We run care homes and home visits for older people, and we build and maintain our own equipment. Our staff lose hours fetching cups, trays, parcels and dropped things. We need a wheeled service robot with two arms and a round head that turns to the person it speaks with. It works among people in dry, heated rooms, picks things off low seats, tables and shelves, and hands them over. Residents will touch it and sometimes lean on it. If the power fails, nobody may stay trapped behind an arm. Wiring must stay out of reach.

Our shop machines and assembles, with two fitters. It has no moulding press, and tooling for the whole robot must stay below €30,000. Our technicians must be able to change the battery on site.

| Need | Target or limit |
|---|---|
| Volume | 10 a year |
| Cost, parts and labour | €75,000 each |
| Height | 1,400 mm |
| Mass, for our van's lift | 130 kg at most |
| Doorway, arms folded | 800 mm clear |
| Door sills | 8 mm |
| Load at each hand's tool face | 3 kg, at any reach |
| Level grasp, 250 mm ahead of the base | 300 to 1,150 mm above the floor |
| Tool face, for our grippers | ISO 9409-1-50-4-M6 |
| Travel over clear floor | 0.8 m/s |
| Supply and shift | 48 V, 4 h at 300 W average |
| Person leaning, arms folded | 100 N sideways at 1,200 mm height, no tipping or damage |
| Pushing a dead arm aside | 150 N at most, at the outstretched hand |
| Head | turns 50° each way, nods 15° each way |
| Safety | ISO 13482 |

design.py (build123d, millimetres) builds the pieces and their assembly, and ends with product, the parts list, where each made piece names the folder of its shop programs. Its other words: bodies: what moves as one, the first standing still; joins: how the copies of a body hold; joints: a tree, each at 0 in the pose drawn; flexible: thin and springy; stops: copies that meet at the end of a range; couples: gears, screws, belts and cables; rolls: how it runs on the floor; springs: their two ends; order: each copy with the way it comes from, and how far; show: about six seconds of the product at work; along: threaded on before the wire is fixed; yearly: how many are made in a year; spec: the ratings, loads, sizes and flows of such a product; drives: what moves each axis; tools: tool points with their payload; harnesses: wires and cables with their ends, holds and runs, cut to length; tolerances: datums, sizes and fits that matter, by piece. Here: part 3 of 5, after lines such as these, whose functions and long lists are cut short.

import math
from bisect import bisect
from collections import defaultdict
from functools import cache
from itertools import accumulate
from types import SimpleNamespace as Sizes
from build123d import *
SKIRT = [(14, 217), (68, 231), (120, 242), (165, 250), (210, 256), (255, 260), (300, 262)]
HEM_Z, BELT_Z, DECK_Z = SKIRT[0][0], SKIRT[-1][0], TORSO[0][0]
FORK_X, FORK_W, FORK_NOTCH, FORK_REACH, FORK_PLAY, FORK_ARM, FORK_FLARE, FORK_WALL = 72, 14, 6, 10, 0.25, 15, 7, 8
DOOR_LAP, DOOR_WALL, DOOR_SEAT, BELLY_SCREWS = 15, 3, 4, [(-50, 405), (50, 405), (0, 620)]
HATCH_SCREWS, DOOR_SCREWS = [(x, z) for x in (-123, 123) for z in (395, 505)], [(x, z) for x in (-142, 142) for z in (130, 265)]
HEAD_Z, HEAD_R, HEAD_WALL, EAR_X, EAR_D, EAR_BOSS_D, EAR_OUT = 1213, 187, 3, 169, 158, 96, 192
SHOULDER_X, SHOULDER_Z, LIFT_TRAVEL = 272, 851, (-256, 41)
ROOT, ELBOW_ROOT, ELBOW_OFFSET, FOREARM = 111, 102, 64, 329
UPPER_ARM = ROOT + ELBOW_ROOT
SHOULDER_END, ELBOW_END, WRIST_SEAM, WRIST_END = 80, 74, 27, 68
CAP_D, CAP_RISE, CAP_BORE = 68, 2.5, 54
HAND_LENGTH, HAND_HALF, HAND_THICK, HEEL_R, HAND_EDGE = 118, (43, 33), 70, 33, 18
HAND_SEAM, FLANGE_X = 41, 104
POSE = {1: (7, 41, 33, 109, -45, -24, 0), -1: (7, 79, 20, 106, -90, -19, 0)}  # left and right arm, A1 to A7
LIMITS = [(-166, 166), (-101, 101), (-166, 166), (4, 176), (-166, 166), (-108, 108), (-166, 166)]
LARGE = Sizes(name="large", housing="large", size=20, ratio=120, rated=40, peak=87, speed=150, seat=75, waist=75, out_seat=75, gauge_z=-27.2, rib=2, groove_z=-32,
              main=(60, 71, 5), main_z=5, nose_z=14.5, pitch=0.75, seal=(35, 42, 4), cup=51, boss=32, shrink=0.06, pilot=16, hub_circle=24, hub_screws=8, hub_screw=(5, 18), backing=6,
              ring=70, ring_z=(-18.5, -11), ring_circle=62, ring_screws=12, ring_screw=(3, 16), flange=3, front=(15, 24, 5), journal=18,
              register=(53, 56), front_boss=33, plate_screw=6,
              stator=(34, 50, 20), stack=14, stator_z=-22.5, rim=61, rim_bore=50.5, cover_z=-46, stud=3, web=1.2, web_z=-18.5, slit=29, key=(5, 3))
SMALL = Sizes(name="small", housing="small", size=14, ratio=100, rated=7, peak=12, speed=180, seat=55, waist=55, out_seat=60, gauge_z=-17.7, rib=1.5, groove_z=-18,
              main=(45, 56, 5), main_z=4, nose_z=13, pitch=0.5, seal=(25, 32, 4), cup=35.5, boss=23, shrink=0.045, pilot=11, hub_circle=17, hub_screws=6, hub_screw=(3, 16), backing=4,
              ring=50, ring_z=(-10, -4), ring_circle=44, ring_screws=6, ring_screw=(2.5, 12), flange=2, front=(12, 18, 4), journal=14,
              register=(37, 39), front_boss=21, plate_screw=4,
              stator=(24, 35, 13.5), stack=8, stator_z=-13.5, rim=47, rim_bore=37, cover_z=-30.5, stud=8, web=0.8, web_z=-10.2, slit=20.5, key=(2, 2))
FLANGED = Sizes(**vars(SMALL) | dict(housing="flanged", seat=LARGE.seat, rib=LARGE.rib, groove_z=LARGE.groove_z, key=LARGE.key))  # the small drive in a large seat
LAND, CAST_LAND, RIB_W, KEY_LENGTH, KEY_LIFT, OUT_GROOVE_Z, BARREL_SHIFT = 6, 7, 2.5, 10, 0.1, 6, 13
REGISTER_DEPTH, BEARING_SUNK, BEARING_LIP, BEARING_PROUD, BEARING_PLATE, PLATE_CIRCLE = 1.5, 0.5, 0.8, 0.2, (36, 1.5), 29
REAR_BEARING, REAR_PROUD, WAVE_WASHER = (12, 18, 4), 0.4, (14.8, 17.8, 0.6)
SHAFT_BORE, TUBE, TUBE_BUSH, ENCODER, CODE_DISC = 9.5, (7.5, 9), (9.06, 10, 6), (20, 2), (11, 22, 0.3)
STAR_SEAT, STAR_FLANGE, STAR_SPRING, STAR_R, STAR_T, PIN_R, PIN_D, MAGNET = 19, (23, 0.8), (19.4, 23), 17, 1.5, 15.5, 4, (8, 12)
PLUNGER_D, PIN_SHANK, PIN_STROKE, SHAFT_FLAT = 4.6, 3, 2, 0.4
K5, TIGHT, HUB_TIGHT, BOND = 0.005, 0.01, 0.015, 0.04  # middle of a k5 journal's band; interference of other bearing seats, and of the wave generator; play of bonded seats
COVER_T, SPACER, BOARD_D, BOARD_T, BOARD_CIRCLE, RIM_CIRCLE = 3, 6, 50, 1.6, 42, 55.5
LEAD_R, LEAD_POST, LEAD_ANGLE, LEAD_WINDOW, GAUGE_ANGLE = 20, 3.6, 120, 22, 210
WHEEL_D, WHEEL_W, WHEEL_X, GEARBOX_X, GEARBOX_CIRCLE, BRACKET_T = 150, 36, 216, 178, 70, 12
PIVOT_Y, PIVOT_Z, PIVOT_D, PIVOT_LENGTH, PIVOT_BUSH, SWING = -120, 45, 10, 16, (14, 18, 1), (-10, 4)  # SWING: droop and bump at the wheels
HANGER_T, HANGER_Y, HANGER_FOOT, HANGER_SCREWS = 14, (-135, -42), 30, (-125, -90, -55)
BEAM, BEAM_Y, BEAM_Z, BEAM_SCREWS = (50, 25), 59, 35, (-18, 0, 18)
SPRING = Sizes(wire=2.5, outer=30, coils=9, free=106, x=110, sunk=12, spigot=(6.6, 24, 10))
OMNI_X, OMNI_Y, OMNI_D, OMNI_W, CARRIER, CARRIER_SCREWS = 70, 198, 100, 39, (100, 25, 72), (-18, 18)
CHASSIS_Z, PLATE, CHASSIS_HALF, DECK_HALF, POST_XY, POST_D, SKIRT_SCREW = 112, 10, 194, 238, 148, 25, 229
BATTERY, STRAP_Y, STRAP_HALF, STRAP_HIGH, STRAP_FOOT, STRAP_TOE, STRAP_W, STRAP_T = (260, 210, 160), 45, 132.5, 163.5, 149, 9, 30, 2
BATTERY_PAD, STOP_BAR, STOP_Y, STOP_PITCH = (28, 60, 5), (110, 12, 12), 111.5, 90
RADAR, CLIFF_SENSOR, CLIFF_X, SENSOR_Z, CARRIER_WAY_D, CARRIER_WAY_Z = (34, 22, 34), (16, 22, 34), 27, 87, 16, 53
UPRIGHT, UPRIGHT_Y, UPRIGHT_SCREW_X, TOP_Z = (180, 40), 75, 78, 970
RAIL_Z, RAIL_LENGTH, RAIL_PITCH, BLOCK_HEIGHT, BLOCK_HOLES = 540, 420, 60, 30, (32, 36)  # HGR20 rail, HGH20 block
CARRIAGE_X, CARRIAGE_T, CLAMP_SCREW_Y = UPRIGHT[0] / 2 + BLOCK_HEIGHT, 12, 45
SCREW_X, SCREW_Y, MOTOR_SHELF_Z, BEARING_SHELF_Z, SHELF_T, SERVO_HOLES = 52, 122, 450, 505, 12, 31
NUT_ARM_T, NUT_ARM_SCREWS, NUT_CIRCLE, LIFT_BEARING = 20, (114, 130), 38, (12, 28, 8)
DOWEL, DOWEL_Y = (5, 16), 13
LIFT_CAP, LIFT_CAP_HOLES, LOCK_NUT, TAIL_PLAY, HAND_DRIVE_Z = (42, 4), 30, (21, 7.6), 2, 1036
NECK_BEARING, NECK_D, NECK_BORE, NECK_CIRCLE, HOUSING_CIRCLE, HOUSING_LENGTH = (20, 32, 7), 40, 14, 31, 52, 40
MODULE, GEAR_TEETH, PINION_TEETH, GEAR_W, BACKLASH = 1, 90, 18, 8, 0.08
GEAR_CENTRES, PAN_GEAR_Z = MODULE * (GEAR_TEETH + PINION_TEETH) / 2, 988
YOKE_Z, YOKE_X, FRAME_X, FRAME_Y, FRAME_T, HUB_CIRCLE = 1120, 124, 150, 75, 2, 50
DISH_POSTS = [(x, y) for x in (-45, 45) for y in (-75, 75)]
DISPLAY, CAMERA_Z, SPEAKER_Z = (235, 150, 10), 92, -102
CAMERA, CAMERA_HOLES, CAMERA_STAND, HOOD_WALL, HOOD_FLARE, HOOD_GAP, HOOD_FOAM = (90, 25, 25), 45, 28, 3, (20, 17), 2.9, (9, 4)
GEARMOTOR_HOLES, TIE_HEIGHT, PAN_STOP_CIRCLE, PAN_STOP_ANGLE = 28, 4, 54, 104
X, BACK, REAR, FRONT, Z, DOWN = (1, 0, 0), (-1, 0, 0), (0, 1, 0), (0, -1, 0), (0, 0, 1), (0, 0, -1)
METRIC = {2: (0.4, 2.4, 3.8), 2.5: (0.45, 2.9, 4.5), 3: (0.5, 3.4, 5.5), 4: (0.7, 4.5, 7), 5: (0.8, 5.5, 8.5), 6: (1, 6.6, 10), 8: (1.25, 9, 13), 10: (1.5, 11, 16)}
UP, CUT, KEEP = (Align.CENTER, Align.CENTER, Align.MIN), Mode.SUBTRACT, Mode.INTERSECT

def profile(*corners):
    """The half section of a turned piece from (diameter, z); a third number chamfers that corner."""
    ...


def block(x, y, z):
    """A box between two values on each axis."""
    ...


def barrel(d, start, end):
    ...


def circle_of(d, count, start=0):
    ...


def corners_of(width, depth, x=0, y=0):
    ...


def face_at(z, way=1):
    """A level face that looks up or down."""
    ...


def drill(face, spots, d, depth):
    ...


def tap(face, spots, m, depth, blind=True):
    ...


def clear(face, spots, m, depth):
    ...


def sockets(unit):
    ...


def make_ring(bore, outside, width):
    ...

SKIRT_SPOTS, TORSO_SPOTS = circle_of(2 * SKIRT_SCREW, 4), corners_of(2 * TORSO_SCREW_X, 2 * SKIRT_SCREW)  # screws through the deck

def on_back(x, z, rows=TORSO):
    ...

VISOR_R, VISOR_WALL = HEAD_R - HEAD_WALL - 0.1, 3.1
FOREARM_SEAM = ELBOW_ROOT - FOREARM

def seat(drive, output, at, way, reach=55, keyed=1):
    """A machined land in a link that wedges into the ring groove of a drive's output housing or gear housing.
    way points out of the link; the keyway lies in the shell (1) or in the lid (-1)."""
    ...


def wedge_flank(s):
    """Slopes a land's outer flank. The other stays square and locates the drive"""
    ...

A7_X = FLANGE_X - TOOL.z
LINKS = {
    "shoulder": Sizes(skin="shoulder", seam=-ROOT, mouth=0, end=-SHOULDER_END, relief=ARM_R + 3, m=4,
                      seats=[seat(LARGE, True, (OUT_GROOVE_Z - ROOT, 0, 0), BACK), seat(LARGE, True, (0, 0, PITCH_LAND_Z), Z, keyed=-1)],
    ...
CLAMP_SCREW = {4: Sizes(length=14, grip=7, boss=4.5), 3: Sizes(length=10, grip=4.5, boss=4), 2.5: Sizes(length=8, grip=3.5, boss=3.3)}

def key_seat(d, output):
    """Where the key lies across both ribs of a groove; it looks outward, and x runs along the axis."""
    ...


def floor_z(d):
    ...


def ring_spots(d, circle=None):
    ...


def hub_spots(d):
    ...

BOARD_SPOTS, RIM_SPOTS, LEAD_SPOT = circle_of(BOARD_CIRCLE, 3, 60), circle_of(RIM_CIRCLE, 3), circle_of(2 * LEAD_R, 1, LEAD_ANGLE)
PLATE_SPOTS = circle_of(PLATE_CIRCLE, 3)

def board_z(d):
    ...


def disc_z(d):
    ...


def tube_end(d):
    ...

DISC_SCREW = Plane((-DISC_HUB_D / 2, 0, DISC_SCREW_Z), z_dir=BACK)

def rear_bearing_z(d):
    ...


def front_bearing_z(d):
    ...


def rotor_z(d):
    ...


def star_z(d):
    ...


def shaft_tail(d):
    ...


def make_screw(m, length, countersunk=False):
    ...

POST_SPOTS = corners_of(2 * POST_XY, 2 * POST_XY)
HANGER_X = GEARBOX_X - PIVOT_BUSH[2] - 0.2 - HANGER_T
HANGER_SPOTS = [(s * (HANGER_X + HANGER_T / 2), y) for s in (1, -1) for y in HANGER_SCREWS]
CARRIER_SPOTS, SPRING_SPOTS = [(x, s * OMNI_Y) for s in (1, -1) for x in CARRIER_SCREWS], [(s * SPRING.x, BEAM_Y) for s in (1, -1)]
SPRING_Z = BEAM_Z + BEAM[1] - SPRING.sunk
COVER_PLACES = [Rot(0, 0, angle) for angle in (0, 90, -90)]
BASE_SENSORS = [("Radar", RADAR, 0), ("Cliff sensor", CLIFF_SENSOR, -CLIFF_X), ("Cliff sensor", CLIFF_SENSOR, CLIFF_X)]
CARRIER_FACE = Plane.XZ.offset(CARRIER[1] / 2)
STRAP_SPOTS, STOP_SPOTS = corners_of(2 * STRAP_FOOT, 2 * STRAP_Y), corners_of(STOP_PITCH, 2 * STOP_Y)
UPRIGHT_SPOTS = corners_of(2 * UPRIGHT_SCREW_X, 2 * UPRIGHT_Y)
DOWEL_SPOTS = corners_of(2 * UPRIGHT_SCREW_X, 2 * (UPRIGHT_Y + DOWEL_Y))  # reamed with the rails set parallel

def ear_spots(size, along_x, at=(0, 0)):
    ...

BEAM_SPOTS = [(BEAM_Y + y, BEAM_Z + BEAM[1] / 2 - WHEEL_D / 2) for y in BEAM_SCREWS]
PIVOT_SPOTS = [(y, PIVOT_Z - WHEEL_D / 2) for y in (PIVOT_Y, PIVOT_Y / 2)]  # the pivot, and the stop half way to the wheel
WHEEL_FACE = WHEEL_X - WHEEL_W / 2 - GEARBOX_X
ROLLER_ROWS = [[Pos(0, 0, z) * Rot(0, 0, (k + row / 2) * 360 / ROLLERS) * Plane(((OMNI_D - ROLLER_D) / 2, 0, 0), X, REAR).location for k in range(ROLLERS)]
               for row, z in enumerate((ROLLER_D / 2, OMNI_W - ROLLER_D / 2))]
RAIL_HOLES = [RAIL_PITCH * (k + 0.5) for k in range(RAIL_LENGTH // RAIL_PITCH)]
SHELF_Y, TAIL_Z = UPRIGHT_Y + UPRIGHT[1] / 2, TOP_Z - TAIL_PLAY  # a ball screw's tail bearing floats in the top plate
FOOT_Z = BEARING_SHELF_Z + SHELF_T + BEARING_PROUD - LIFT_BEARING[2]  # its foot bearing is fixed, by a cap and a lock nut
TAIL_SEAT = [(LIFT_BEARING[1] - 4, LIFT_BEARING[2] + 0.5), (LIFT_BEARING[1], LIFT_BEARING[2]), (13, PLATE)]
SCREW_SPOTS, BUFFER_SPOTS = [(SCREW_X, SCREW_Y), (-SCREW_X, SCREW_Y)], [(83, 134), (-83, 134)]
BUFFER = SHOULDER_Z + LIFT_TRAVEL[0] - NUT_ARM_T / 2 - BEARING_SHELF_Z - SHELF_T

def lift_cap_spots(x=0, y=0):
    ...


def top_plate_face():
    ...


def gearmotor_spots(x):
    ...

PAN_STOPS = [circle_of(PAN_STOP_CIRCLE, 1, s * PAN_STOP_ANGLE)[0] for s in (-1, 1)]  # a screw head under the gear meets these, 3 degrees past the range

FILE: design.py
def make_top_plate():
    top = face_at(PLATE)
    with BuildPart() as p:
        extrude(top_plate_face(), PLATE)
        clear(top, UPRIGHT_SPOTS, 8, PLATE)
        drill(top, DOWEL_SPOTS + PAN_STOPS, DOWEL[0], PLATE)
        for d, depth in TAIL_SEAT:
            drill(face_at(depth), SCREW_SPOTS, d, depth)
        drill(top, [(0, 0)], NECK_D, PLATE)
        drill(top, [(GEAR_CENTRES, 0)], 12, PLATE)
        clear(top, gearmotor_spots(GEAR_CENTRES), 3, PLATE)
        tap(top, circle_of(HOUSING_CIRCLE, 4, 45) + DISH_POSTS + BUFFER_SPOTS, 4, PLATE, blind=False)
    return p.part


BLOCK_SPOTS = corners_of(*BLOCK_HOLES, UPRIGHT_Y) + corners_of(*BLOCK_HOLES, -UPRIGHT_Y)
RIB_ROOM, KEYWAY_END = LARGE.seat + 2 * LARGE.rib + 1, LARGE.seat / 2 + LARGE.key[1] + KEY_LIFT
CARRIAGE_SEAT = seat(LARGE, False, (0, 0, CARRIAGE_T - LAND / 2), Z)


def carriage_face(side):
    with BuildSketch() as s:
        with Locations((side * 19, -11)):
            RectangleRounded(234, 82, 6)
        with Locations((0, 25)):
            RectangleRounded(2 * CLAMP_SCREW_Y + 19, 50, 3.5, mode=CUT)
        Circle(CARRIAGE_SEAT.bore / 2, mode=CUT)
    return s.sketch


def make_carriage(side):
    with BuildPart() as p:
        extrude(carriage_face(side), CARRIAGE_T)
        drill(face_at(0, -1), [(0, 0)], RIB_ROOM, CARRIAGE_T - LAND)
        wedge_flank(CARRIAGE_SEAT)
        with BuildSketch():
            SlotCenterToCenter(2 * KEYWAY_END, LARGE.key[0], rotation=90)
        extrude(amount=CARRIAGE_T, mode=CUT)
        clear(face_at(CARRIAGE_T), BLOCK_SPOTS + [(side * y, 0) for y in NUT_ARM_SCREWS], 5, CARRIAGE_T)
        tap(Plane((0, 0, CARRIAGE_T / 2), X, (0, 1, 0)), [(-CLAMP_SCREW_Y, 0), (CLAMP_SCREW_Y, 0)], 5, 11)
    return p.part


CLAMP_EAR = 21


def shoulder_clamp_face(stock=0):
    with BuildSketch() as s:
        Circle(44)
        Rectangle(2 * CLAMP_SCREW_Y + 11, 2 * CLAMP_EAR)
        split(bisect_by=Plane.XZ.offset(-0.3), keep=Keep.BOTTOM)
        fillet([v for v in s.vertices() if abs(v.Y - CLAMP_EAR) < 0.01 and abs(v.X) < CLAMP_SCREW_Y], 3.5)
        Circle(CARRIAGE_SEAT.bore / 2 - stock, mode=CUT)
    return s.sketch


def make_shoulder_clamp():
    with BuildPart() as p:
        extrude(shoulder_clamp_face(), CARRIAGE_T)
        drill(face_at(0, -1), [(0, 0)], RIB_ROOM, CARRIAGE_T - LAND)
        wedge_flank(CARRIAGE_SEAT)
        clear(Plane((0, CLAMP_EAR, CARRIAGE_T / 2), X, (0, 1, 0)), [(-CLAMP_SCREW_Y, 0), (CLAMP_SCREW_Y, 0)], 5, CLAMP_EAR)
    return p.part


def nut_arm_face():
    with BuildSketch() as s:
        with Locations((-25, 0)):
            Rectangle(CARRIAGE_X - SCREW_X + 25, 42, align=(Align.MIN, Align.CENTER))
        fillet(s.vertices().group_by(Axis.X)[0], 6)
    return s.sketch


def make_nut_arm():
    with BuildPart() as p:
        extrude(nut_arm_face(), NUT_ARM_T)
        drill(face_at(NUT_ARM_T), [(0, 0)], 28.2, NUT_ARM_T)
        tap(face_at(NUT_ARM_T), circle_of(NUT_CIRCLE, 4, 45), 5, NUT_ARM_T, blind=False)
        tap(Plane.YZ.offset(CARRIAGE_X - SCREW_X), [(y - SCREW_Y, NUT_ARM_T / 2) for y in NUT_ARM_SCREWS], 5, 10)
    return p.part


def make_rail():
    with BuildPart() as p:
        add(block((-10, 10), (0, RAIL_LENGTH), (0, 17.5)))
        add([block((s * 8, s * 11), (0, RAIL_LENGTH), (8, 13)) for s in (-1, 1)], mode=CUT)
        with Locations(*[(0, y, 17.5) for y in RAIL_HOLES]):
            CounterBoreHole(3, 4.75, 8.5)
    return p.part


def make_rail_block():
    with BuildPart() as p:
        add(block((-22, 22), (-38.5, 38.5), (4.6, BLOCK_HEIGHT)))
        add(block((-10.03, 10.03), (-40, 40), (0, 17.53)), mode=CUT)
        add([block((s * 8.03, s * 11), (-38.5, 38.5), (8.03, 12.97)) for s in (-1, 1)])
        drill(face_at(BLOCK_HEIGHT), corners_of(*BLOCK_HOLES), 5, 6)
    return p.part


def make_block_screw():
    with BuildPart() as p:
        add([Pos(0, 0, 1) * make_screw(5, 18), barrel(9, (0, 0, 0), (0, 0, 1))])
    return p.part


LOCK_THREAD = {"d": LIFT_BEARING[0], "pitch": 1}
THREAD_END_Z = FOOT_Z - LOCK_NUT[1] - 2


def make_ball_screw():
    # A 5 mm key in its tail, through the neck dish, turns it against the brake without power
    foot, journal, tail, neck = FOOT_Z + LIFT_BEARING[2], LIFT_BEARING[0], LIFT_BEARING[0] + K5, TAIL_Z + LIFT_BEARING[2] + 1
    with BuildPart() as p:
        revolve(profile((0, MOTOR_SHELF_Z + 32), (8, MOTOR_SHELF_Z + 32), (8, THREAD_END_Z), (journal, THREAD_END_Z, 0.5), (journal, foot), (16, foot),
                        (16, TAIL_Z), (tail, TAIL_Z), (tail, neck, 0.5), (10, neck), (10, HAND_DRIVE_Z, 0.5), (0, HAND_DRIVE_Z)), Axis.Z)
        with BuildSketch(face_at(HAND_DRIVE_Z)):
            RegularPolygon(2.5, 6, major_radius=False)
        extrude(amount=-6, mode=CUT)
    return p.part


def make_lock_nut():
    (outside, height), bore = LOCK_NUT, LIFT_BEARING[0]
    with BuildPart() as p:
        revolve(profile((bore, 0), (outside, 0, 2), (outside, -height, 1), (bore, -height)), Axis.Z)
        with BuildSketch(), PolarLocations(outside / 2, 4):
            Rectangle(3, 3)
        extrude(amount=-height, mode=CUT)
    return p.part


def make_ball_nut():
    with BuildPart() as p:
        with BuildSketch():
            Circle(24)
            Rectangle(50, 40, mode=KEEP)
        extrude(amount=-10)
        Cylinder(14, 32, align=UP)
        Hole(8.05)
        clear(face_at(0), circle_of(NUT_CIRCLE, 4, 45), 5, 10)
    return p.part


def make_lift_motor():
    with BuildPart() as p:
        with BuildSketch():
            RectangleRounded(42, 42, 4)
        extrude(amount=-125)
        Cylinder(11, 2, align=UP)
        drill(face_at(2), [(0, 0)], 8.1, 32)
        drill(face_at(0), corners_of(SERVO_HOLES, SERVO_HOLES), 3, 6)
        sockets("Lift servo")
    return p.part


def make_pin(d, start, end, flat=0):
    with BuildPart() as p:
        add(barrel(d, (0, 0, start), (0, 0, end)))
        if flat:
            add(block((d / 2 - 0.5, d), (-d, d), (end - flat, end)), mode=CUT)
    return p.part


def make_lift_buffer():
    with BuildPart() as p:
        revolve(profile((0, -8), (4, -8), (4, 0), (10, 0), (10, BUFFER, 1.5), (0, BUFFER)), Axis.Z)
    return p.part


# ======================================================================== Neck and head frame

def pan_housing_section():
    seat_d, width = NECK_BEARING[1] - TIGHT, NECK_BEARING[2]
    low = PLATE - HOUSING_LENGTH
    return profile((NECK_D, low, 0.5), (NECK_D, -6), (62, -6, 0.5), (62, 0), (NECK_D - 0.04, 0), (NECK_D - 0.04, PLATE, 0.5), (seat_d, PLATE, 0.4),
                   (seat_d, PLATE - width), (seat_d - 4, PLATE - width), (seat_d - 4, low + width), (seat_d, low + width), (seat_d, low, 0.4))


def make_pan_housing():
    with BuildPart() as p:
        revolve(pan_housing_section(), Axis.Z)
        clear(face_at(0), circle_of(HOUSING_CIRCLE, 4, 45), 4, 6)
    return p.part


CLIP_Z, GEAR_BORE = TOP_Z + PLATE - HOUSING_LENGTH, 23


def neck_shaft_section():
    journal, pilot, shoulder = NECK_BEARING[0] + TIGHT, GEAR_BORE - 0.04, PAN_GEAR_Z + GEAR_W
    return profile((journal, CLIP_Z - 4, 0.5), (journal, CLIP_Z - 1.3), (19, CLIP_Z - 1.3), (19, CLIP_Z), (journal, CLIP_Z),  # DIN 471 groove
                   (journal, TOP_Z + PLATE), (pilot, TOP_Z + PLATE, 0.3), (pilot, shoulder), (NECK_D, shoulder, 0.5), (NECK_D, YOKE_Z, 0.5),
                   (pilot, YOKE_Z), (pilot, YOKE_Z + 4, 0.5), (NECK_BORE, YOKE_Z + 4, 1), (NECK_BORE, CLIP_Z - 4, 1))


def make_neck_shaft():
    with BuildPart() as p:
        revolve(neck_shaft_section(), Axis.Z)
        tap(face_at(PAN_GEAR_Z + GEAR_W, -1), circle_of(NECK_CIRCLE, 4, 45), 4, 9)
        tap(face_at(YOKE_Z), circle_of(NECK_CIRCLE, 4, 45), 4, 9)
    return p.part


def make_circlip():
    with BuildPart() as p:
        add(make_ring(19, 23.4, 1.2))
        add(block((0, 20), (-1.5, 1.5), (0, 2)), mode=CUT)
    return p.part

def gear_face(teeth):
    pitch = MODULE * teeth / 2
    base, root, tip = pitch * math.cos(math.radians(20)), pitch - 1.25 * MODULE, pitch + MODULE
    involute = lambda r: math.tan(math.acos(base / r)) - math.acos(base / r)
    half = lambda r: (math.pi * MODULE / 2 - BACKLASH) / (2 * pitch) + involute(pitch) - involute(max(r, base))
    radii = [max(base, root) + (tip - max(base, root)) * k / 2 for k in range(3)]
    edges = []
    for k in range(teeth):
        at = lambda r, side, k=k: Vector(r, 0).rotate(Axis.Z, 360 * k / teeth + side * math.degrees(half(r)))
        edges += [Edge.make_three_point_arc(*(at(r, side) for r in radii)) for side in (-1, 1)]
        edges += [Edge.make_line(at(tip, -1), at(tip, 1)), Edge.make_line(at(root, 1), at(root, -1, k + 1))]
        edges += [Edge.make_line(at(root, side), at(base, side)) for side in (-1, 1) if base > root]
    return Face(Wire(edges))


def gear_section():
    tip = MODULE * (GEAR_TEETH + 2)
    return profile((tip, 0), (tip, GEAR_W), (GEAR_BORE, GEAR_W, 0.5), (GEAR_BORE, 0, 0.5))


def make_neck_gear():
    with BuildPart() as p:
        extrude(gear_face(GEAR_TEETH), GEAR_W, dir=Z)
        Hole(GEAR_BORE / 2)
        chamfer(p.edges(Select.LAST).filter_by(GeomType.CIRCLE), 0.5)
        clear(face_at(GEAR_W), circle_of(NECK_CIRCLE, 4, 45), 4, GEAR_W)
        tap(face_at(GEAR_W), circle_of(HUB_CIRCLE, 4), 4, GEAR_W, blind=False)
    return p.part


PINION_HUB = (15, 7)


def pinion_section():
    tip, (hub, length) = MODULE * (PINION_TEETH + 2), PINION_HUB
    return profile((hub, -length), (hub, 0), (tip, 0), (tip, GEAR_W), (6, GEAR_W), (6, -length))


def make_pinion():
    hub, length = PINION_HUB
    with BuildPart() as p:
        extrude(gear_face(PINION_TEETH), GEAR_W, dir=Z)
        add(barrel(hub, (0, 0, -length), (0, 0, 0)))
        Hole(3)
        tap(Plane((hub / 2, 0, -length / 2), z_dir=X), [(0, 0)], 3, hub / 2 - 1, blind=False)
    return p.part


YOKE_SCREWS = (-12, 12)


def yoke_base_face():
    with BuildSketch() as s:
        Rectangle(2 * YOKE_X, 44)
    return s.sketch


def make_yoke_base():
    with BuildPart() as p:
        extrude(yoke_base_face(), PLATE)
        Hole(GEAR_BORE / 2)
        clear(face_at(PLATE), circle_of(NECK_CIRCLE, 4, 45), 4, PLATE)
        for s in (-1, 1):
            tap(Plane((s * YOKE_X, 0, PLATE / 2), (0, 1, 0), (s, 0, 0)), [(y, 0) for y in YOKE_SCREWS], 5, 11)
    return p.part


def yoke_arm_face():
    foot = YOKE_Z - HEAD_Z
    with BuildSketch() as s:
        Polygon((-22, foot), (22, foot), (22, -50), (GEAR_CENTRES + 20, -20), (GEAR_CENTRES + 20, 22), (-22, 22), align=None)
        fillet(s.vertices().sort_by(Axis.Y)[2:], 14)
    return s.sketch


def make_yoke_arm(side):
    top = face_at(PLATE)
    with BuildPart() as p:
        extrude(yoke_arm_face(), PLATE)
        drill(top if side > 0 else face_at(0, -1), [(0, 0)], NECK_BEARING[1] - TIGHT, NECK_BEARING[2])
        drill(top, [(0, 0)], NECK_BEARING[1] - 4, PLATE)
        clear(top, [(y, YOKE_Z + PLATE / 2 - HEAD_Z) for y in YOKE_SCREWS], 5, PLATE)
        if side > 0:
            drill(top, [(GEAR_CENTRES, 0)], 12, PLATE)
            clear(top, gearmotor_spots(GEAR_CENTRES), 3, PLATE)
    return p.part


HUB_X = EAR_X - HEAD_WALL


def ear_hub_section():
    journal, pilot, shoulder = NECK_BEARING[0] + TIGHT, GEAR_BORE - 0.04, YOKE_X + PLATE
    return profile((journal, YOKE_X + 1, 0.5), (journal, shoulder), (pilot, shoulder, 0.3), (pilot, FRAME_X + FRAME_T), (62, FRAME_X + FRAME_T, 0.5),
                   (62, HUB_X, 0.5), (NECK_BORE, HUB_X), (NECK_BORE, YOKE_X + 1))


def make_ear_hub():
    with BuildPart() as p:
        revolve(ear_hub_section(), Axis.Z)
        tap(face_at(HUB_X), circle_of(HUB_CIRCLE, 4, 45), 4, HUB_X - FRAME_X, blind=False)
        with Locations(face_at(HUB_X)), PolarLocations(HUB_CIRCLE / 2, 4):
            CounterBoreHole(METRIC[4][1] / 2, 4, 4.4, HUB_X - FRAME_X)
    return p.part


def nut_plate_section():
    return profile((62, 0, 0.5), (62, GEAR_W, 0.5), (GEAR_BORE + 0.5, GEAR_W, 0.5), (GEAR_BORE + 0.5, 0, 0.5))


def make_hub_nut_plate():
    with BuildPart() as p:
        revolve(nut_plate_section(), Axis.Z)
        tap(face_at(GEAR_W), circle_of(HUB_CIRCLE, 4), 4, GEAR_W, blind=False)
    return p.part


FRAME_BAND = 62
DISPLAY_SPOTS = corners_of(75, 75)  # VESA 75
CAMERA_SPOTS, SPEAKER_SPOTS = ([(s * CAMERA_HOLES / 2, z) for s in (-1, 1)] for z in (CAMERA_Z, SPEAKER_Z))


def head_frame_face(length):
    """The frame's front, with its band length long."""
    with BuildSketch() as s:
        Rectangle(length, FRAME_BAND)
        with Locations((0, (CAMERA_Z + SPEAKER_Z) / 2)):
            RectangleRounded(100, CAMERA_Z - SPEAKER_Z + 28, 8)
        RectangleRounded(50, 84, 6, mode=CUT)
        with Locations((0, CAMERA_Z)):
            RectangleRounded(20, 14, 3, mode=CUT)
        for spots, m in ((DISPLAY_SPOTS, 4), (CAMERA_SPOTS + SPEAKER_SPOTS, 3)):
            with Locations(*spots):
                Circle(METRIC[m][1] / 2, mode=CUT)
    return s.sketch


def frame_eye_holes():
    return [((0, 0), GEAR_BORE + 0.6)] + [(spot, 5) for spot in circle_of(HUB_CIRCLE, 4)]


def make_head_frame():
    with BuildPart() as p:
        with BuildSketch():
            with Locations((0, 100 - FRAME_Y)):
                RectangleRounded(2 * (FRAME_X + FRAME_T), 200 + 2 * FRAME_T, 2 * FRAME_T)
                RectangleRounded(2 * FRAME_X, 200, FRAME_T, mode=CUT)
        extrude(amount=FRAME_BAND / 2, both=True)
        with BuildSketch(Plane.YZ):
            with Locations((-50, 0)):
                SlotCenterToCenter(100, FRAME_BAND)
            for spot, d in frame_eye_holes():
                with Locations(spot):
                    Circle(d / 2, mode=CUT)
        extrude(amount=200, both=True, mode=KEEP)
        add(block((-60, 60), (-100, 0), (-50, 50)), mode=CUT)
        extrude(Plane.XZ.offset(FRAME_Y) * head_frame_face(120), FRAME_T)
    return p.part


def hood_funnel(grow):
    """The room round the camera and its field of view, grown by a wall."""
    (width, height, depth), reach = CAMERA, 50
    wider, higher = (2 * reach * math.tan(math.radians(angle)) for angle in HOOD_FLARE)
    with BuildPart() as p:
        for z, x, y in ((-grow, 0, 0), (depth, 0, 0), (depth + reach, wider, higher)):
            with BuildSketch(face_at(CAMERA_STAND + z)):
                RectangleRounded(width + 1 + 2 * grow + x, height + 1 + 2 * grow + y, 5 + grow)
        loft(ruled=True)
    return p.part


def inside_visor(gap):
    return Pos(0, -CAMERA_Z, -FRAME_Y - FRAME_T) * Rot(0, 90, 0) * Solid.make_sphere(VISOR_R - VISOR_WALL - gap, angle1=-90)


def make_camera_hood():
    # It holds the camera close behind the visor, and keeps the display's light out of its view
    outside, room, brim = hood_funnel(HOOD_WALL), hood_funnel(0), hood_funnel(HOOD_FOAM[0])
    with BuildPart() as p:
        add(brim)
        add(inside_visor(HOOD_GAP + HOOD_WALL), mode=CUT)
        add(outside)
        with BuildSketch(), GridLocations(CAMERA_HOLES, 1, 2, 1):
            RectangleRounded(10, CAMERA[1], 3)
        extrude(amount=CAMERA_STAND - 1)
        add(room, mode=CUT)
        add(inside_visor(HOOD_GAP), mode=KEEP)
        with BuildSketch():
            RectangleRounded(24, 18, 3)
        extrude(amount=CAMERA_STAND + 1, mode=CUT)
        clear(face_at(CAMERA_STAND), circle_of(CAMERA_HOLES, 2), 3, CAMERA_STAND)
    return p.part


def make_hood_gasket():
    # Drawn at its free thickness; the visor squeezes it by 28%
    outside, room = hood_funnel(HOOD_FOAM[0]), hood_funnel(0)
    with BuildPart() as p:
        add(outside)
        add(room, mode=CUT)
        add(inside_visor(HOOD_GAP - HOOD_FOAM[1]), mode=KEEP)
        add(inside_visor(HOOD_GAP), mode=CUT)
    return p.part


def make_neck_motor():
    with BuildPart() as p:
        add([barrel(37, (0, 0, -75), (0, 0, 0)), barrel(12, (0, 0, 0), (0, 0, 6))])
        drill(face_at(6), [(0, 0)], 6.1, 21)
        drill(face_at(0), gearmotor_spots(0), 3, 7)
        sockets("Neck gearmotor")
    return p.part


def make_face_unit(name, size, spots, m):
    """A bought box that is screwed from behind."""
    with BuildPart() as p:
        Box(*size, align=UP)
        fillet(p.edges().filter_by(Axis.Z), 5)
        drill(face_at(0, -1), spots, m, 7)
        sockets(name)
    return p.part


def make_panel_switch(head_d, head_height):
    """A 22 mm panel device; the panel's face is at z = 0."""
    with BuildPart() as p:
        revolve(profile((0, -40), (20, -40), (20, -14), (22, -14), (22, 0), (30, 0), (30, 4, 1), (20, 4), (20, head_height / 2), (head_d, head_height / 2),
                        (head_d, head_height, head_height / 6), (0, head_height)), Axis.Z)
    return p.part


def make_tie_mount():
    with BuildPart() as p:
        Box(12, 12, 1.2, align=UP)
        Box(9, 4, TIE_HEIGHT, align=UP)
        add(block((-2.5, 2.5), (-3, 3), (1.2, 2.8)), mode=CUT)
    return p.part


# ======================================================================== Where each copy stands, what it moves with, and when it goes in

PLACES, BODIES, JOINS, JOINTS, COUPLES, DRIVES, STOPS, TOOLS = defaultdict(list), defaultdict(list, base=[]), [], [], [], [], [], []
ORDER, SCREWS, WHEELS, SPRINGS, AXES = [], {}, [], [], {}
HAND = {1: "left", -1: "right"}
FLIP = Rot(180, 0, 0)


def point(frame, *at):
    return [round(v, 3) for v in (frame * Pos(*at)).position]


def heading(frame, *way):
    return [round(v, 6) for v in (frame * Pos(*way)).position - frame.position]


def put(piece, place=Location(), body="base"):
    PLACES[piece].append(place)
    BODIES[body].append(f"{piece}-{len(PLACES[piece])}")
    return BODIES[body][-1]


def step(copies, way=Z, travel=150):
    return {"put": [copies] if isinstance(copies, str) else copies, "from": list(way), "travel": travel}


def screws(m, length, frame, spots, body="base"):
    """Cap screws with a dry locking patch, whose heads bear on the frame's xy plane, as a step."""
    name = f"Screw M{m}x{length}, thread lock"
    SCREWS[name] = m, length
    return step([put(name, frame * Pos(*spot), body) for spot in spots], heading(frame, *Z), length + 12)


def group(name, steps):
    return {"group": name, "steps": steps}


def hinge(name, on, moves, frame, axis=Z, **more):
    JOINTS.append({"name": name, "type": "hinge", "on": on, "moves": moves, "at": point(frame, 0, 0, 0), "axis": heading(frame, *axis), **more})


def bearing(name, place, inner_body, outer_body):
    return [put(f"{name} inner ring", place, inner_body), put(f"{name} outer ring", place, outer_body)]


def fit_drive(name, d, at, body, out_at, out_body):
    """One joint drive, built aside: its gear side stands at at, its output at out_at."""
    rotor_body, front, back = f"{name} rotor", heading(at, *Z), heading(at, *DOWN)
    fixed = lambda piece, z=0: put(piece, at * Pos(0, 0, z), body)
    output = lambda piece, z=0: put(piece, out_at * Pos(0, 0, z), out_body)
    spinning = lambda piece, z=0: put(piece, at * Pos(0, 0, z), rotor_body)
    behind = lambda z: at * Pos(0, 0, z) * FLIP

    housing, gauge = fixed(f"Gear housing {d.housing}"), fixed(f"Torque sensor {d.name}")
    seal, nut, ring = fixed(f"Shaft seal {d.name}", d.nose_z - d.seal[2]), fixed(f"Bearing nut {d.name}"), fixed(f"Circular spline {d.name}")
    main = bearing(f"Main bearing {d.name}", at * Pos(0, 0, d.main_z), body, out_body)
    outer_ring, out_housing = output(f"Bearing retainer {d.name}"), output("Tool flange" if name.endswith("A7") else f"Output housing {d.name}")
    out_shaft, sleeve, cup = output(f"Output shaft {d.name}"), output(f"Sealing sleeve {d.name}"), output(f"Flexspline {d.name}")
    backing, tube = output(f"Backing ring {d.name}"), output(f"Sensor tube {d.name}")
    hub, disc = (put(piece, at * Pos(0, 0, z), out_body) for piece, z in (("Code disc hub", tube_end(d)), ("Code disc", disc_z(d) - CODE_DISC[2])))
    grub_at = at * Pos(0, 0, tube_end(d)) * DISC_SCREW.location
    grub = put("Hub set screw", grub_at, out_body)
    motor_housing, stator, cover = fixed(f"Motor housing {d.name}"), fixed(f"Stator {d.name}"), fixed(f"Motor cover {d.name}")
    fore = bearing("Bearing 6802" if d is LARGE else "Bearing 6701", at * Pos(0, 0, front_bearing_z(d)), rotor_body, body)
    plate_z = d.ring_z[0] - BEARING_SUNK
    plate = fixed(f"Bearing plate {d.name}", plate_z)
    plate_screws = [put(f"Plate screw {d.name}, thread lock", at * Pos(*spot, plate_z + BEARING_PLATE[1]), body) for spot in PLATE_SPOTS]
    aft = bearing("Bearing 6701", at * Pos(0, 0, rear_bearing_z(d)), rotor_body, body)
    washer, bush = fixed("Wave washer", rear_bearing_z(d) - WAVE_WASHER[2]), spinning("Tube bush", shaft_tail(d))
    shaft, rotor = spinning(f"Motor shaft {d.name}"), spinning(f"Rotor {d.name}", rotor_z(d))
    star, spring = put("Brake star", at * Pos(0, 0, star_z(d)), f"{name} star"), spinning("Brake spring elbow" if name[-1] in "34" else f"Brake spring {d.name}", star_z(d) + STAR_T)
    generator, encoder = spinning(f"Wave generator {d.name}", d.ring_z[0] + REGISTER_DEPTH), spinning("Motor encoder ring", shaft_tail(d))
    brake, brake_at = f"{name} brake pin", at * Pos(PIN_R, 0, d.cover_z)
    magnet, plunger, pin = put("Brake solenoid", brake_at, body), put("Brake plunger", brake_at, brake), put("Brake pin", brake_at * Pos(0, 0, 1), brake)
    spacers = [put(f"Spacer rod {d.name}", behind(d.cover_z - COVER_T) * Pos(*spot), body) for spot in BOARD_SPOTS]
    board = put("Joint board", behind(board_z(d)), body)
    posts = [put("Tie post", behind(board_z(d) - BOARD_T) * Pos(*spot), body) for spot in BOARD_SPOTS[1:2] if d is not SMALL]

    # Bearing nut and retainer are run in with thread locker; only their threads are listed
    JOINS.extend([a, b, "press"] for a, b in [(seal, housing), (sleeve, out_shaft), (fore[0], shaft), (aft[0], shaft), (generator, shaft), (bush, shaft)])
    JOINS.extend([a, b, "glue"] for a, b in [(gauge, housing), (stator, motor_housing), (rotor, shaft), (encoder, shaft),
                                             (tube, out_shaft), (disc, hub), (magnet, cover), (pin, plunger)])
    keys = []
    for out, frame, holder, carrier in [(False, at, housing, body), (True, out_at, out_housing, out_body)][:1 if name.endswith("A7") else 2]:
        place = frame * key_seat(d, out).location
        key = put("Key large" if (d.out_seat if out else d.seat) == LARGE.seat else "Key small", place, carrier)
        JOINS.append([key, holder, "glue"])
        keys.append(step(key, heading(place, *Z), 10))
    guards = []
    for place in [at * Rot(0, 0, GAUGE_ANGLE + turn) for turn in (-90, 90)] * name.endswith("A1"):
        guard = put("Gauge guard", place, body)
        JOINS.append([guard, housing, "glue"])
        guards.append(step(guard, heading(place, *REAR), 50))
    JOINTS.append({"name": brake, "type": "slide", "on": body, "moves": brake, "at": point(brake_at, 0, 0, 0), "axis": front, "range": [0, PIN_STROKE],
                   "holds_by": [magnet, plunger]})
    STOPS.extend({"joint": brake, "at": end, "between": [plunger, magnet]} for end in (0, PIN_STROKE))
    hinge(rotor_body, body, rotor_body, at)
    hinge(f"{name} star", rotor_body, f"{name} star", at * Pos(0, 0, star_z(d)), holds_by=[spring, star])
    turn = Vector(next(j["axis"] for j in JOINTS if j["name"] == name)).dot(Vector(front)) * (-1 if name[-1] in "36" else 1)
    COUPLES.append({"follows": rotor_body, "drive": name, "ratio": -d.ratio * round(turn), "between": [generator, cup], "unit": True})
    DRIVES.append({"joint": name, "by": [stator, rotor], "rated": d.rated, "peak": d.peak, "speed": d.speed, "brake": True})
    AXES[name] = Sizes(d=d, at=at, out_at=out_at, board=board, stator=stator, magnet=magnet, gauge=gauge, housing=housing, output=out_housing,
                       shaft=out_shaft, posts=posts, last=[grub, *posts][-1], late_key=keys.pop() if name.endswith("A4") else None)
    return group(name, [
        {"put": [housing]}, step(seal, front, 20), step(outer_ring, front, 30), step(main, front, 30), step(nut, front, 20),
        step(out_housing, front, 30),
        group(f"{name} hub", [{"put": [out_shaft]}, step(sleeve, back, 20)]), step(f"@{name} hub", back, 70),
        step(ring, back, 40), step(cup, back, 60), step(backing, back, 60), screws(*d.hub_screw, out_at * Pos(0, 0, floor_z(d) + 3), hub_spots(d), out_body),
        group(f"{name} motor", [
            {"put": [motor_housing]}, step(fore, front, 20), step(plate, front, 20), step(plate_screws, front, 20), step(stator, back, 40),
            group(f"{name} shaft", [{"put": [shaft]}, step(bush, back, 20), step(star, front, 40), step(spring, front, 40), step(rotor, front, 40)]),
            step(f"@{name} shaft", back, 50), step(generator, front, 20)]),
        step(f"@{name} motor", back, 40), screws(*d.ring_screw, behind(d.ring_z[0] - d.flange), ring_spots(d), body), {"put": [gauge], "in_place": "wound"},
        group(f"{name} cover", [{"put": [cover]}, step(washer, front, 15), step(aft, front, 15), step([magnet, plunger], back, 15), step(pin, front, 15)]),
        step(f"@{name} cover", back, 25), *([screws(2.5, 8, behind(d.cover_z - COVER_T), RIM_SPOTS, body)] if d is LARGE else []),
        step(encoder, back, 20), step(spacers, back, 20), step(board, back, 20),
        screws(2.5, 5, behind(board_z(d) - BOARD_T), BOARD_SPOTS[::1 + len(posts)], body), step(tube, back, 95),
        group(f"{name} disc", [{"put": [hub]}, step(disc, front, 10)]), step(f"@{name} disc", back, 20), step(grub, heading(grub_at, *Z), 22),
        *(step(post, back, 20) for post in posts), *keys, *guards])


def fit_arm(side):
    """Seven drives and their links, built aside from shoulder to hand."""
    arm, q = HAND[side], [side * angle for angle in POSE[side]]
    root, over = Rot(0, 0, 90 - 90 * side) * Pos(SHOULDER_X, 0, SHOULDER_Z), Rot(0, 180, 0)
    f = [root, root * Rot(q[0], 0, 0)]
    f.append(f[1] * Rot(0, 0, -q[1]) * over)
    f.append(f[2] * over * Rot(q[2], 0, 0) * Pos(UPPER_ARM, -side * ELBOW_OFFSET, 0))
    f.append(f[3] * Rot(0, 0, -q[3]) * over)
    f.append(f[4] * over * Pos(FOREARM, side * ELBOW_OFFSET, 0) * Rot(q[4], 0, 0))
    f.append(f[5] * Rot(0, 0, q[5]))
    f.append(f[6] * Rot(q[6], 0, 0))
    bodies = [f"{arm} carriage", *(f"{arm} link {k}" for k in range(1, 7)), f"{arm} hand"]
    kinds = [None, "shoulder", "shoulder", "elbow", "elbow", "forearm", "wrist"]
    hands = [None, -side, -side, side, side, -side, -side, 1]  # which way each link's shell lies from its lid

    def aim(k, at, way, keyed=1):
        key = Vector(0, keyed * hands[k], 0) if k else Vector(DOWN)
        return f[k] * Plane(at, key.cross(Vector(way)), way).location, bodies[k]

    shoulder, elbow = ((-ROOT, 0, 0), X), ((-ELBOW_ROOT, side * ELBOW_OFFSET, 0), (-1, 0, 0))
    near, far, wrist, tool = ((0, 0, BARREL_SHIFT), Z), ((0, 0, -BARREL_SHIFT), DOWN), ((0, 0, WRIST_SEAM), Z), ((A7_X, 0, 0), X)
    mounts = [(aim(0, *shoulder), aim(1, *shoulder)), (aim(1, *near, -1), aim(2, *far, -1)), (aim(3, *elbow), aim(2, *shoulder)),
              (aim(3, *near), aim(4, *far)), (aim(4, *elbow), aim(5, (FOREARM_SEAM, 0, 0), X)),
              (aim(6, *wrist), aim(5, *wrist)), (aim(6, *tool), aim(7, *tool))]
    axes = [(f[1], X), (f[2], Z), (f[2], (-1, 0, 0)), (f[4], Z), (f[5], X), (f[6], Z), (f[7], X)]
    steps = []
    # The controller keeps the arm off the body: the elbow closes fully only with the upper arm swung clear
    for k, ((gear, out), (frame, axis), (low, high)) in enumerate(zip(mounts, axes, LIMITS)):
        hinge(f"{arm} A{k + 1}", bodies[k], bodies[k + 1], Location(gear[0].position, frame.orientation), Vector(axis) * side,
              range=[low - POSE[side][k], high - POSE[side][k]], **({"after": {f"{arm} A2": -60 - POSE[side][1]}} if k == 3 else {}))
        steps.append(fit_drive(f"{arm} A{k + 1}", LARGE if k < 4 else FLANGED if k == 4 else SMALL, *gear, *out))
    steps.append({"put": [f"@{arm} A1"]})
    shells = [None]
    for k in range(1, 7):
        kind, h, body = kinds[k], hands[k], bodies[k]
        link, title = LINKS[kind], kind.title()
        inward, screw = heading(f[k], 0, -h, 0), CLAMP_SCREW[link.m]
        slide = lambda s: [heading(f[k], 0, s * h * 13.5, 0), heading(f[k], s * 70, s * h * 30, 0)]
        shells.append(put(f"{title} shell {arm}", f[k], body))
        lids = [put(f"{title} {lid} {arm}", f[k], body) for lid in {3: ("roll lid", "pitch lid"), 4: ("pitch lid", "roll lid")}.get(k, ("lid",))]
        shell_on, drive_in, lids_on = step(shells[k], heading(f[k], 0, h, 0), 60), step(f"@{arm} A{k + 1}", inward, 60), [step(lid, inward, 50) for lid in lids]
        # The half that lies inside a joint's bend goes on with the joint straight, and is swung round
        swung = lambda copy, way: step(copy, heading(f[k - 1], 0, way, 0), 60) | {
            "turn": {"at": point(f[k], 0, 0, 0), "axis": heading(f[k - 1], *Z), "angle": q[k - 1]}}
        steps += {2: [swung(shells[k], h), drive_in, *lids_on], 3: [{"put": [shells[k]], "path": slide(1)}, drive_in, *lids_on],
                  4: [swung(lids[0], -h), AXES[f"{arm} A4"].late_key, shell_on, {"put": drive_in["put"], "path": slide(-1)}, lids_on[-1]]}.get(k, [shell_on, drive_in, *lids_on])
        heads = f[k] * Plane((0, -h * screw.grip, 0), X, (0, -h, 0)).location
        for x, y, z in link.screws:
            steps.append(screws(link.m, screw.length, heads, [(x, h * z, -y)], body))
            if k == 4:
                steps[-1] = {"put": steps[-1]["put"], "path": [heading(f[k], 0, -(52 if y else 42) * h, 0), heading(f[k], 0, -9 * h, z / 3), heading(f[k], x, 0, 2 * z)]}
        if kind != "wrist":
            end = f[k] * (FLIP if link.end < 0 else Location()) * Pos(0, 0, abs(link.end) - CAP_RISE)
            cap = put("Joint cap", end, body)
            JOINS.extend([cap, half, "snap"] for half in (shells[k], lids[k == 3]))
            steps.append(step(cap, heading(end, *Z), 20))
    hand, flange = put("Hand block", f[7], bodies[7]), AXES[f"{arm} A7"].output
    steps += [step(hand, heading(f[7], *X), 80),
              step(put("Hand screw", f[7] * Pos(FLANGE_X - 4, 0, -HAND_THICK / 2) * FLIP, bodies[7]), heading(f[7], *DOWN), 20)]
    TOOLS.append({"on": flange, "at": point(f[7], FLANGE_X, 0, 0), "payload_kg": 3})
    AXES[arm] = Sizes(frames=f, hands=hands, shells=shells)
    return group(f"{arm} arm", steps)


def sink_inserts(shell, spots):
    inserts = [put("Insert", spot.location) for spot in spots]
    JOINS.extend([insert, shell, "press"] for insert in inserts)
    return [step(insert, heading(spot.location, *Z), 20) for insert, spot in zip(inserts, spots)]


def screw_on(door, spots):
    return [step(put(door, Rot(0, 0, 180)), REAR, 100), *(screws(4, 8, spot.location * Pos(0, 0, DOOR_SEAT), [(0, 0)]) for spot in spots)]


def fit_axle():
    """Both drive wheels swing on one axle. Its springs and its weight press them on the floor with 380 N, and with 285 N at full droop.
    That is so little that locked wheels skid (112 N m) before the loaded body pitches (128 N m); the controller brakes with 60 N m.
    On the bump stop the motors stay 2 under the chassis."""
    body, top, under = "drive axle", Pos(0, 0, CHASSIS_Z + PLATE), Pos(0, 0, CHASSIS_Z - SPRING.spigot[2])
    steps = [{"put": [put("Axle beam", Pos(0, BEAM_Y, BEAM_Z), body)]}]
    for side, hand in HAND.items():
        name, out, inward = f"{hand} wheel", (side, 0, 0), (-side, 0, 0)
        at, plate = Plane((side * GEARBOX_X, 0, WHEEL_D / 2), (0, side, 0), out).location, lambda x, thick: Plane.YZ.offset(x if side > 0 else -x - thick).location
        bracket, hanger = put("Wheel bracket", Pos(0, 0, WHEEL_D / 2) * plate(GEARBOX_X, BRACKET_T), body), put("Axle hanger", plate(HANGER_X, HANGER_T))
        motor, shaft = put("Wheel gearmotor", at * Rot(0, 0, 90 - 90 * side), body), put("Wheel gearmotor shaft", at, name)
        wheel, end = put("Drive wheel", at * Pos(0, 0, WHEEL_FACE), name), at * Pos(0, 0, WHEEL_FACE + WHEEL_W)
        bush = put("Pivot bush", Plane((side * HANGER_X, PIVOT_Y, PIVOT_Z), z_dir=out).location)
        pivot, stop = (put("Pivot screw", at * Pos(side * y, z) * FLIP, body) for y, z in PIVOT_SPOTS)
        steps += [group(name, [{"put": [bracket]}, step([motor, shaft], inward, 80), screws(5, 20, at * Pos(0, 0, BRACKET_T), circle_of(GEARBOX_CIRCLE, 4, 45), body)]),
                  step(f"@{name}", out, 200), screws(6, 25, at * Pos(0, 0, BRACKET_T), [(side * y, z) for y, z in BEAM_SPOTS], body),
                  group(f"{hand} hanger", [{"put": [hanger]}, step(bush, out, 20)]), step(f"@{hand} hanger", FRONT, 110), step([pivot, stop], inward, 40),
                  step(wheel, out, 60), step(put("Wheel washer", end, name), out, 20), screws(6, 12, end * Pos(0, 0, 2), [(0, 0)], name)]
        hinge(name, body, name, at, (0, 0, side))
        JOINS.append([bush, hanger, "press"])
        DRIVES.append({"joint": name, "by": [motor, shaft], "rated": 15, "peak": 25, "speed": 764, "brake": True})
        WHEELS.append([name, wheel])
    swing = [round(math.degrees(math.asin(travel / -PIVOT_Y)), 2) for travel in SWING]
    hinge(body, "base", body, Pos(0, PIVOT_Y, PIVOT_Z), X, range=swing)
    STOPS.extend({"joint": body, "at": angle, "between": [stop, hanger]} for angle in swing)
    springs = [put("Axle spring", Pos(*spot, SPRING_Z), body) for spot in SPRING_SPOTS]
    SPRINGS.extend({"copy": spring, "from": [body, [*spot, SPRING_Z]], "to": ["base", [*spot, CHASSIS_Z]]} for spring, spot in zip(springs, SPRING_SPOTS))
    ORDER.extend([step([put("Spring spigot", under * Pos(*spot)) for spot in SPRING_SPOTS], DOWN, 20), screws(6, 18, under * FLIP, [(x, -y) for x, y in SPRING_SPOTS]),
                  group(body, [*steps, step(springs, travel=70)]), step(f"@{body}", DOWN), screws(6, 20, top, HANGER_SPOTS)])


def fit_base():
    top, under = Pos(0, 0, CHASSIS_Z + PLATE), Pos(0, 0, CHASSIS_Z) * FLIP
    ORDER.append({"put": [put("Chassis plate", Pos(0, 0, CHASSIS_Z))]})
    fit_axle()
    # Four omni wheels, which have no trail to swing inward, carry the rest: the nearest tipping edge lies 174 from the middle
    for name, at in (("front", Pos(0, -OMNI_Y)), ("rear", Pos(0, OMNI_Y))):
        outward = at * Rot(0, 0, 180 * (name == "rear"))
        steps = [{"put": [put("Wheel carrier", outward)]}]
        for piece, size, x in BASE_SENSORS:  # the radar looks through the white cover, the cliff sensors down past its hem
            place = outward * CARRIER_FACE.location * Pos(x, SENSOR_Z)
            steps += [step(put(piece, place), heading(place, *Z), 20), screws(4, 12, place * Pos(0, 0, 3), ear_spots(size, False))]
        for side, hand in HAND.items():
            body, axle = f"{name} {hand} wheel", at * Plane((side * CARRIER[0] / 2, 0, OMNI_D / 2), Z, (side, 0, 0)).location
            hub = axle * Pos(0, 0, OMNI_X - (CARRIER[0] + OMNI_W) / 2)
            pins = {f"{body} roller {k}": hub * pin for k, pin in enumerate(sum(ROLLER_ROWS, []), 1)}
            wheel, rollers = put("Omni wheel", hub, body), [put("Omni roller", pin, roller) for roller, pin in pins.items()]
            steps += [step([wheel, *rollers], (side, 0, 0), 30), step(put("Wheel axle screw", axle), (side, 0, 0), 70)]
            hinge(body, "base", body, axle, (0, 0, side))
            for roller, pin in pins.items():
                hinge(roller, body, roller, pin)
            WHEELS.append([body, wheel, *rollers])
        ORDER.extend([group(f"{name} wheels", steps), step(f"@{name} wheels", DOWN), screws(8, 80, at * under * Pos(0, 0, CARRIER[2]), [(x, 0) for x in CARRIER_SCREWS])])
    ORDER.extend([step([put("Deck post", top * Pos(*spot)) for spot in POST_SPOTS]), screws(8, 25, under, POST_SPOTS), step(put("Battery", top), travel=200)])
    # To change the battery: door and rear stop off, leads off, and it slides out under the straps
    for name, way in (("front strap", -1), ("rear strap", 1)):
        at = top * Pos(0, way * STRAP_Y) * Rot(0, 0, 90)
        strap, pad = put("Battery strap", at), put("Battery pad", at * Pos(0, 0, STRAP_HIGH))
        JOINS.append([pad, strap, "glue"])
        ORDER.extend([group(name, [{"put": [strap]}, step(pad, DOWN, 170)]), step(f"@{name}", travel=200), step(put("Battery stop", top * Pos(0, way * STOP_Y)), travel=40)])
    ORDER.extend([screws(5, 10, top * Pos(0, 0, STRAP_T), STRAP_SPOTS), screws(5, 20, top * Pos(0, 0, STOP_BAR[2]), STOP_SPOTS)])
    skirt, inserts = put("Skirt"), [put("Insert", Pos(*spot, BELT_Z)) for spot in SKIRT_SPOTS]
    JOINS.extend([insert, skirt, "press"] for insert in inserts)
    door_screws = [on_back(*spot, SKIRT) for spot in DOOR_SCREWS]
    ORDER.extend([group("skirt", [{"put": [skirt]}, step(inserts, travel=20), *sink_inserts(skirt, door_screws)]), step("@skirt", travel=320),
                  *screw_on("Battery door", door_screws)])


def fit_wheel_covers():
    for at in COVER_PLACES:
        heads = at * Plane((0, FORK_NOTCH - CHASSIS_HALF - FORK_WALL, CHASSIS_Z + PLATE / 2), X, FRONT).location
        ORDER.extend([step(put("Wheel cover", at), heading(at, *FRONT), 100),
                      screws(4, 16, heads, [(-FORK_X, 0), (FORK_X, 0)]) | {"travel": 100}])  # in through the cover's face

def fit_lift(side):
    hand, out = HAND[side], (side, 0, 0)
    name, body, spindle = f"{hand} lift", f"{hand} carriage", f"{hand} lift screw"
    facing = lambda x, y, z: Plane((side * x, y, z), (0, side, 0), out).location
    steps = []
    for y in (-UPRIGHT_Y, UPRIGHT_Y):
        rail = facing(UPRIGHT[0] / 2, y, RAIL_Z)
        steps += [step(put("Lift rail", rail), out, 40), screws(5, 20, rail * Pos(0, 0, 9), [(0, z) for z in RAIL_HOLES]),
                  step(put("Rail block", facing(UPRIGHT[0] / 2, y, SHOULDER_Z), body), travel=200)]
    plate, axis = facing(CARRIAGE_X, 0, SHOULDER_Z), lambda z: Pos(side * SCREW_X, SCREW_Y, z)
    face, nut_at = plate * Pos(0, 0, CARRIAGE_T), axis(SHOULDER_Z - NUT_ARM_T / 2) * Rot(0, 0, 90 - 90 * side)
    motor, shaft = put("Lift servo", axis(MOTOR_SHELF_Z) * Rot(0, 0, 90 - 90 * side)), put("Lift servo shaft", axis(MOTOR_SHELF_Z), spindle)
    coupling, screw = put("Coupling", axis(MOTOR_SHELF_Z + 17), spindle), put("Ball screw", axis(0), spindle)
    nut, arm = put("Ball nut", nut_at, body), put("Nut arm", nut_at, body)
    foot = bearing("Bearing 6001", axis(FOOT_Z), spindle, "base")
    cap_at = axis(FOOT_Z + LIFT_BEARING[2])
    cap, lock = put("Lift bearing cap", cap_at), put("Lock nut", axis(FOOT_Z), spindle)
    tail = bearing("Bearing 6001", axis(TAIL_Z), spindle, "base")
    steps += [step(put(f"Carriage {hand}", plate, body), out, 40), step([put("Block screw", face * Pos(*spot), body) for spot in BLOCK_SPOTS], out, 30),
              group(spindle, [{"put": [screw, nut]}, step(arm, travel=160), screws(5, 20, nut_at * Pos(0, 0, -10) * FLIP, circle_of(NUT_CIRCLE, 4, 45), body),
                              step(cap, DOWN, 50), step(foot, DOWN, 50), step(lock, DOWN, 40), step(tail, travel=80)]),
              step(f"@{spindle}", travel=520), screws(4, 14, cap_at * Pos(0, 0, LIFT_CAP[1]), lift_cap_spots()),
              screws(5, 20, face, [(side * y, 0) for y in NUT_ARM_SCREWS], body)]
    # The coupling's own clamp screws are not drawn
    JOINS.extend([[coupling, shaft, "clamp"], [coupling, screw, "clamp"], [tail[0], screw, "press"]])
    # Over the last 100 at each end the lift runs at 20 mm/s and pushes with 140 N at most (ISO/TS 15066, hand).
    # A hand between shoulder and slot trips the safety edge: the lift stops within 1, and backs off by 100
    JOINTS.append({"name": name, "type": "slide", "on": "base", "moves": body, "at": point(plate, 0, 0, 0), "axis": Z, "range": LIFT_TRAVEL,
                   "after": {f"{hand} A4": -60}})  # a folded arm opens before it goes down
    hinge(spindle, "base", spindle, axis(BEARING_SHELF_Z + SHELF_T))
    COUPLES.append({"follows": spindle, "drive": name, "ratio": -360 / 5, "between": [screw, nut], "unit": True})
    DRIVES.append({"joint": name, "by": [motor, shaft], "rated": 400, "peak": 1000, "speed": 50, "brake": True})
    spot = BUFFER_SPOTS[side < 0]
    buffers = [put("Lift buffer", Pos(*spot, BEARING_SHELF_Z + SHELF_T)), put("Lift buffer", Pos(*spot, TOP_Z) * FLIP)]
    STOPS.extend({"joint": name, "at": at, "between": [arm, buffer]} for at, buffer in zip(LIFT_TRAVEL, buffers))
    return Sizes(motor=[step([motor, shaft], DOWN, 50), screws(3, 16, axis(MOTOR_SHELF_Z + SHELF_T), corners_of(SERVO_HOLES, SERVO_HOLES)),
                        step(coupling, travel=30)],
                 slide=[step(buffers[0], travel=20), *steps], top=[step(buffers[1], DOWN, 20)])


def fit_neck_motor(name, at, body, gear):
    """A gearmotor on a plate's inner face, with its pinion beyond the plate."""
    spindle, pinion_at = f"{name} motor", at * Pos(0, 0, PLATE + 1 + PINION_HUB[1]) * Rot(0, 0, 180 / PINION_TEETH)
    motor, shaft = put("Neck gearmotor", at, body), put("Neck gearmotor shaft", at * Rot(0, 0, 180 / PINION_TEETH), spindle)
    pinion, grub = put("Pinion", pinion_at, spindle), put("Set screw", pinion_at * Pos(7.5, 0, -PINION_HUB[1] / 2) * Rot(0, 90, 0), spindle)
    hinge(spindle, body, spindle, at)
    COUPLES.append({"follows": spindle, "drive": name, "ratio": -GEAR_TEETH / PINION_TEETH, "between": [pinion, gear]})
    DRIVES.append({"joint": name, "by": [motor, shaft], "rated": 3, "peak": 5, "speed": 90 if name == "head pan" else 60, "brake": True})
    return [step([motor, shaft], heading(at, *DOWN), 40), screws(3, 16, at * Pos(0, 0, PLATE), gearmotor_spots(0), body),
            step(pinion, heading(at, *Z), 30), step(grub, heading(pinion_at, *X), 15)]


def dowels(spots, z, way, plate):
    pins = [put("Dowel", Pos(*spot, z)) for spot in spots]
    JOINS.extend([pin, plate, "press"] for pin in pins)
    return step(pins, way, 30)
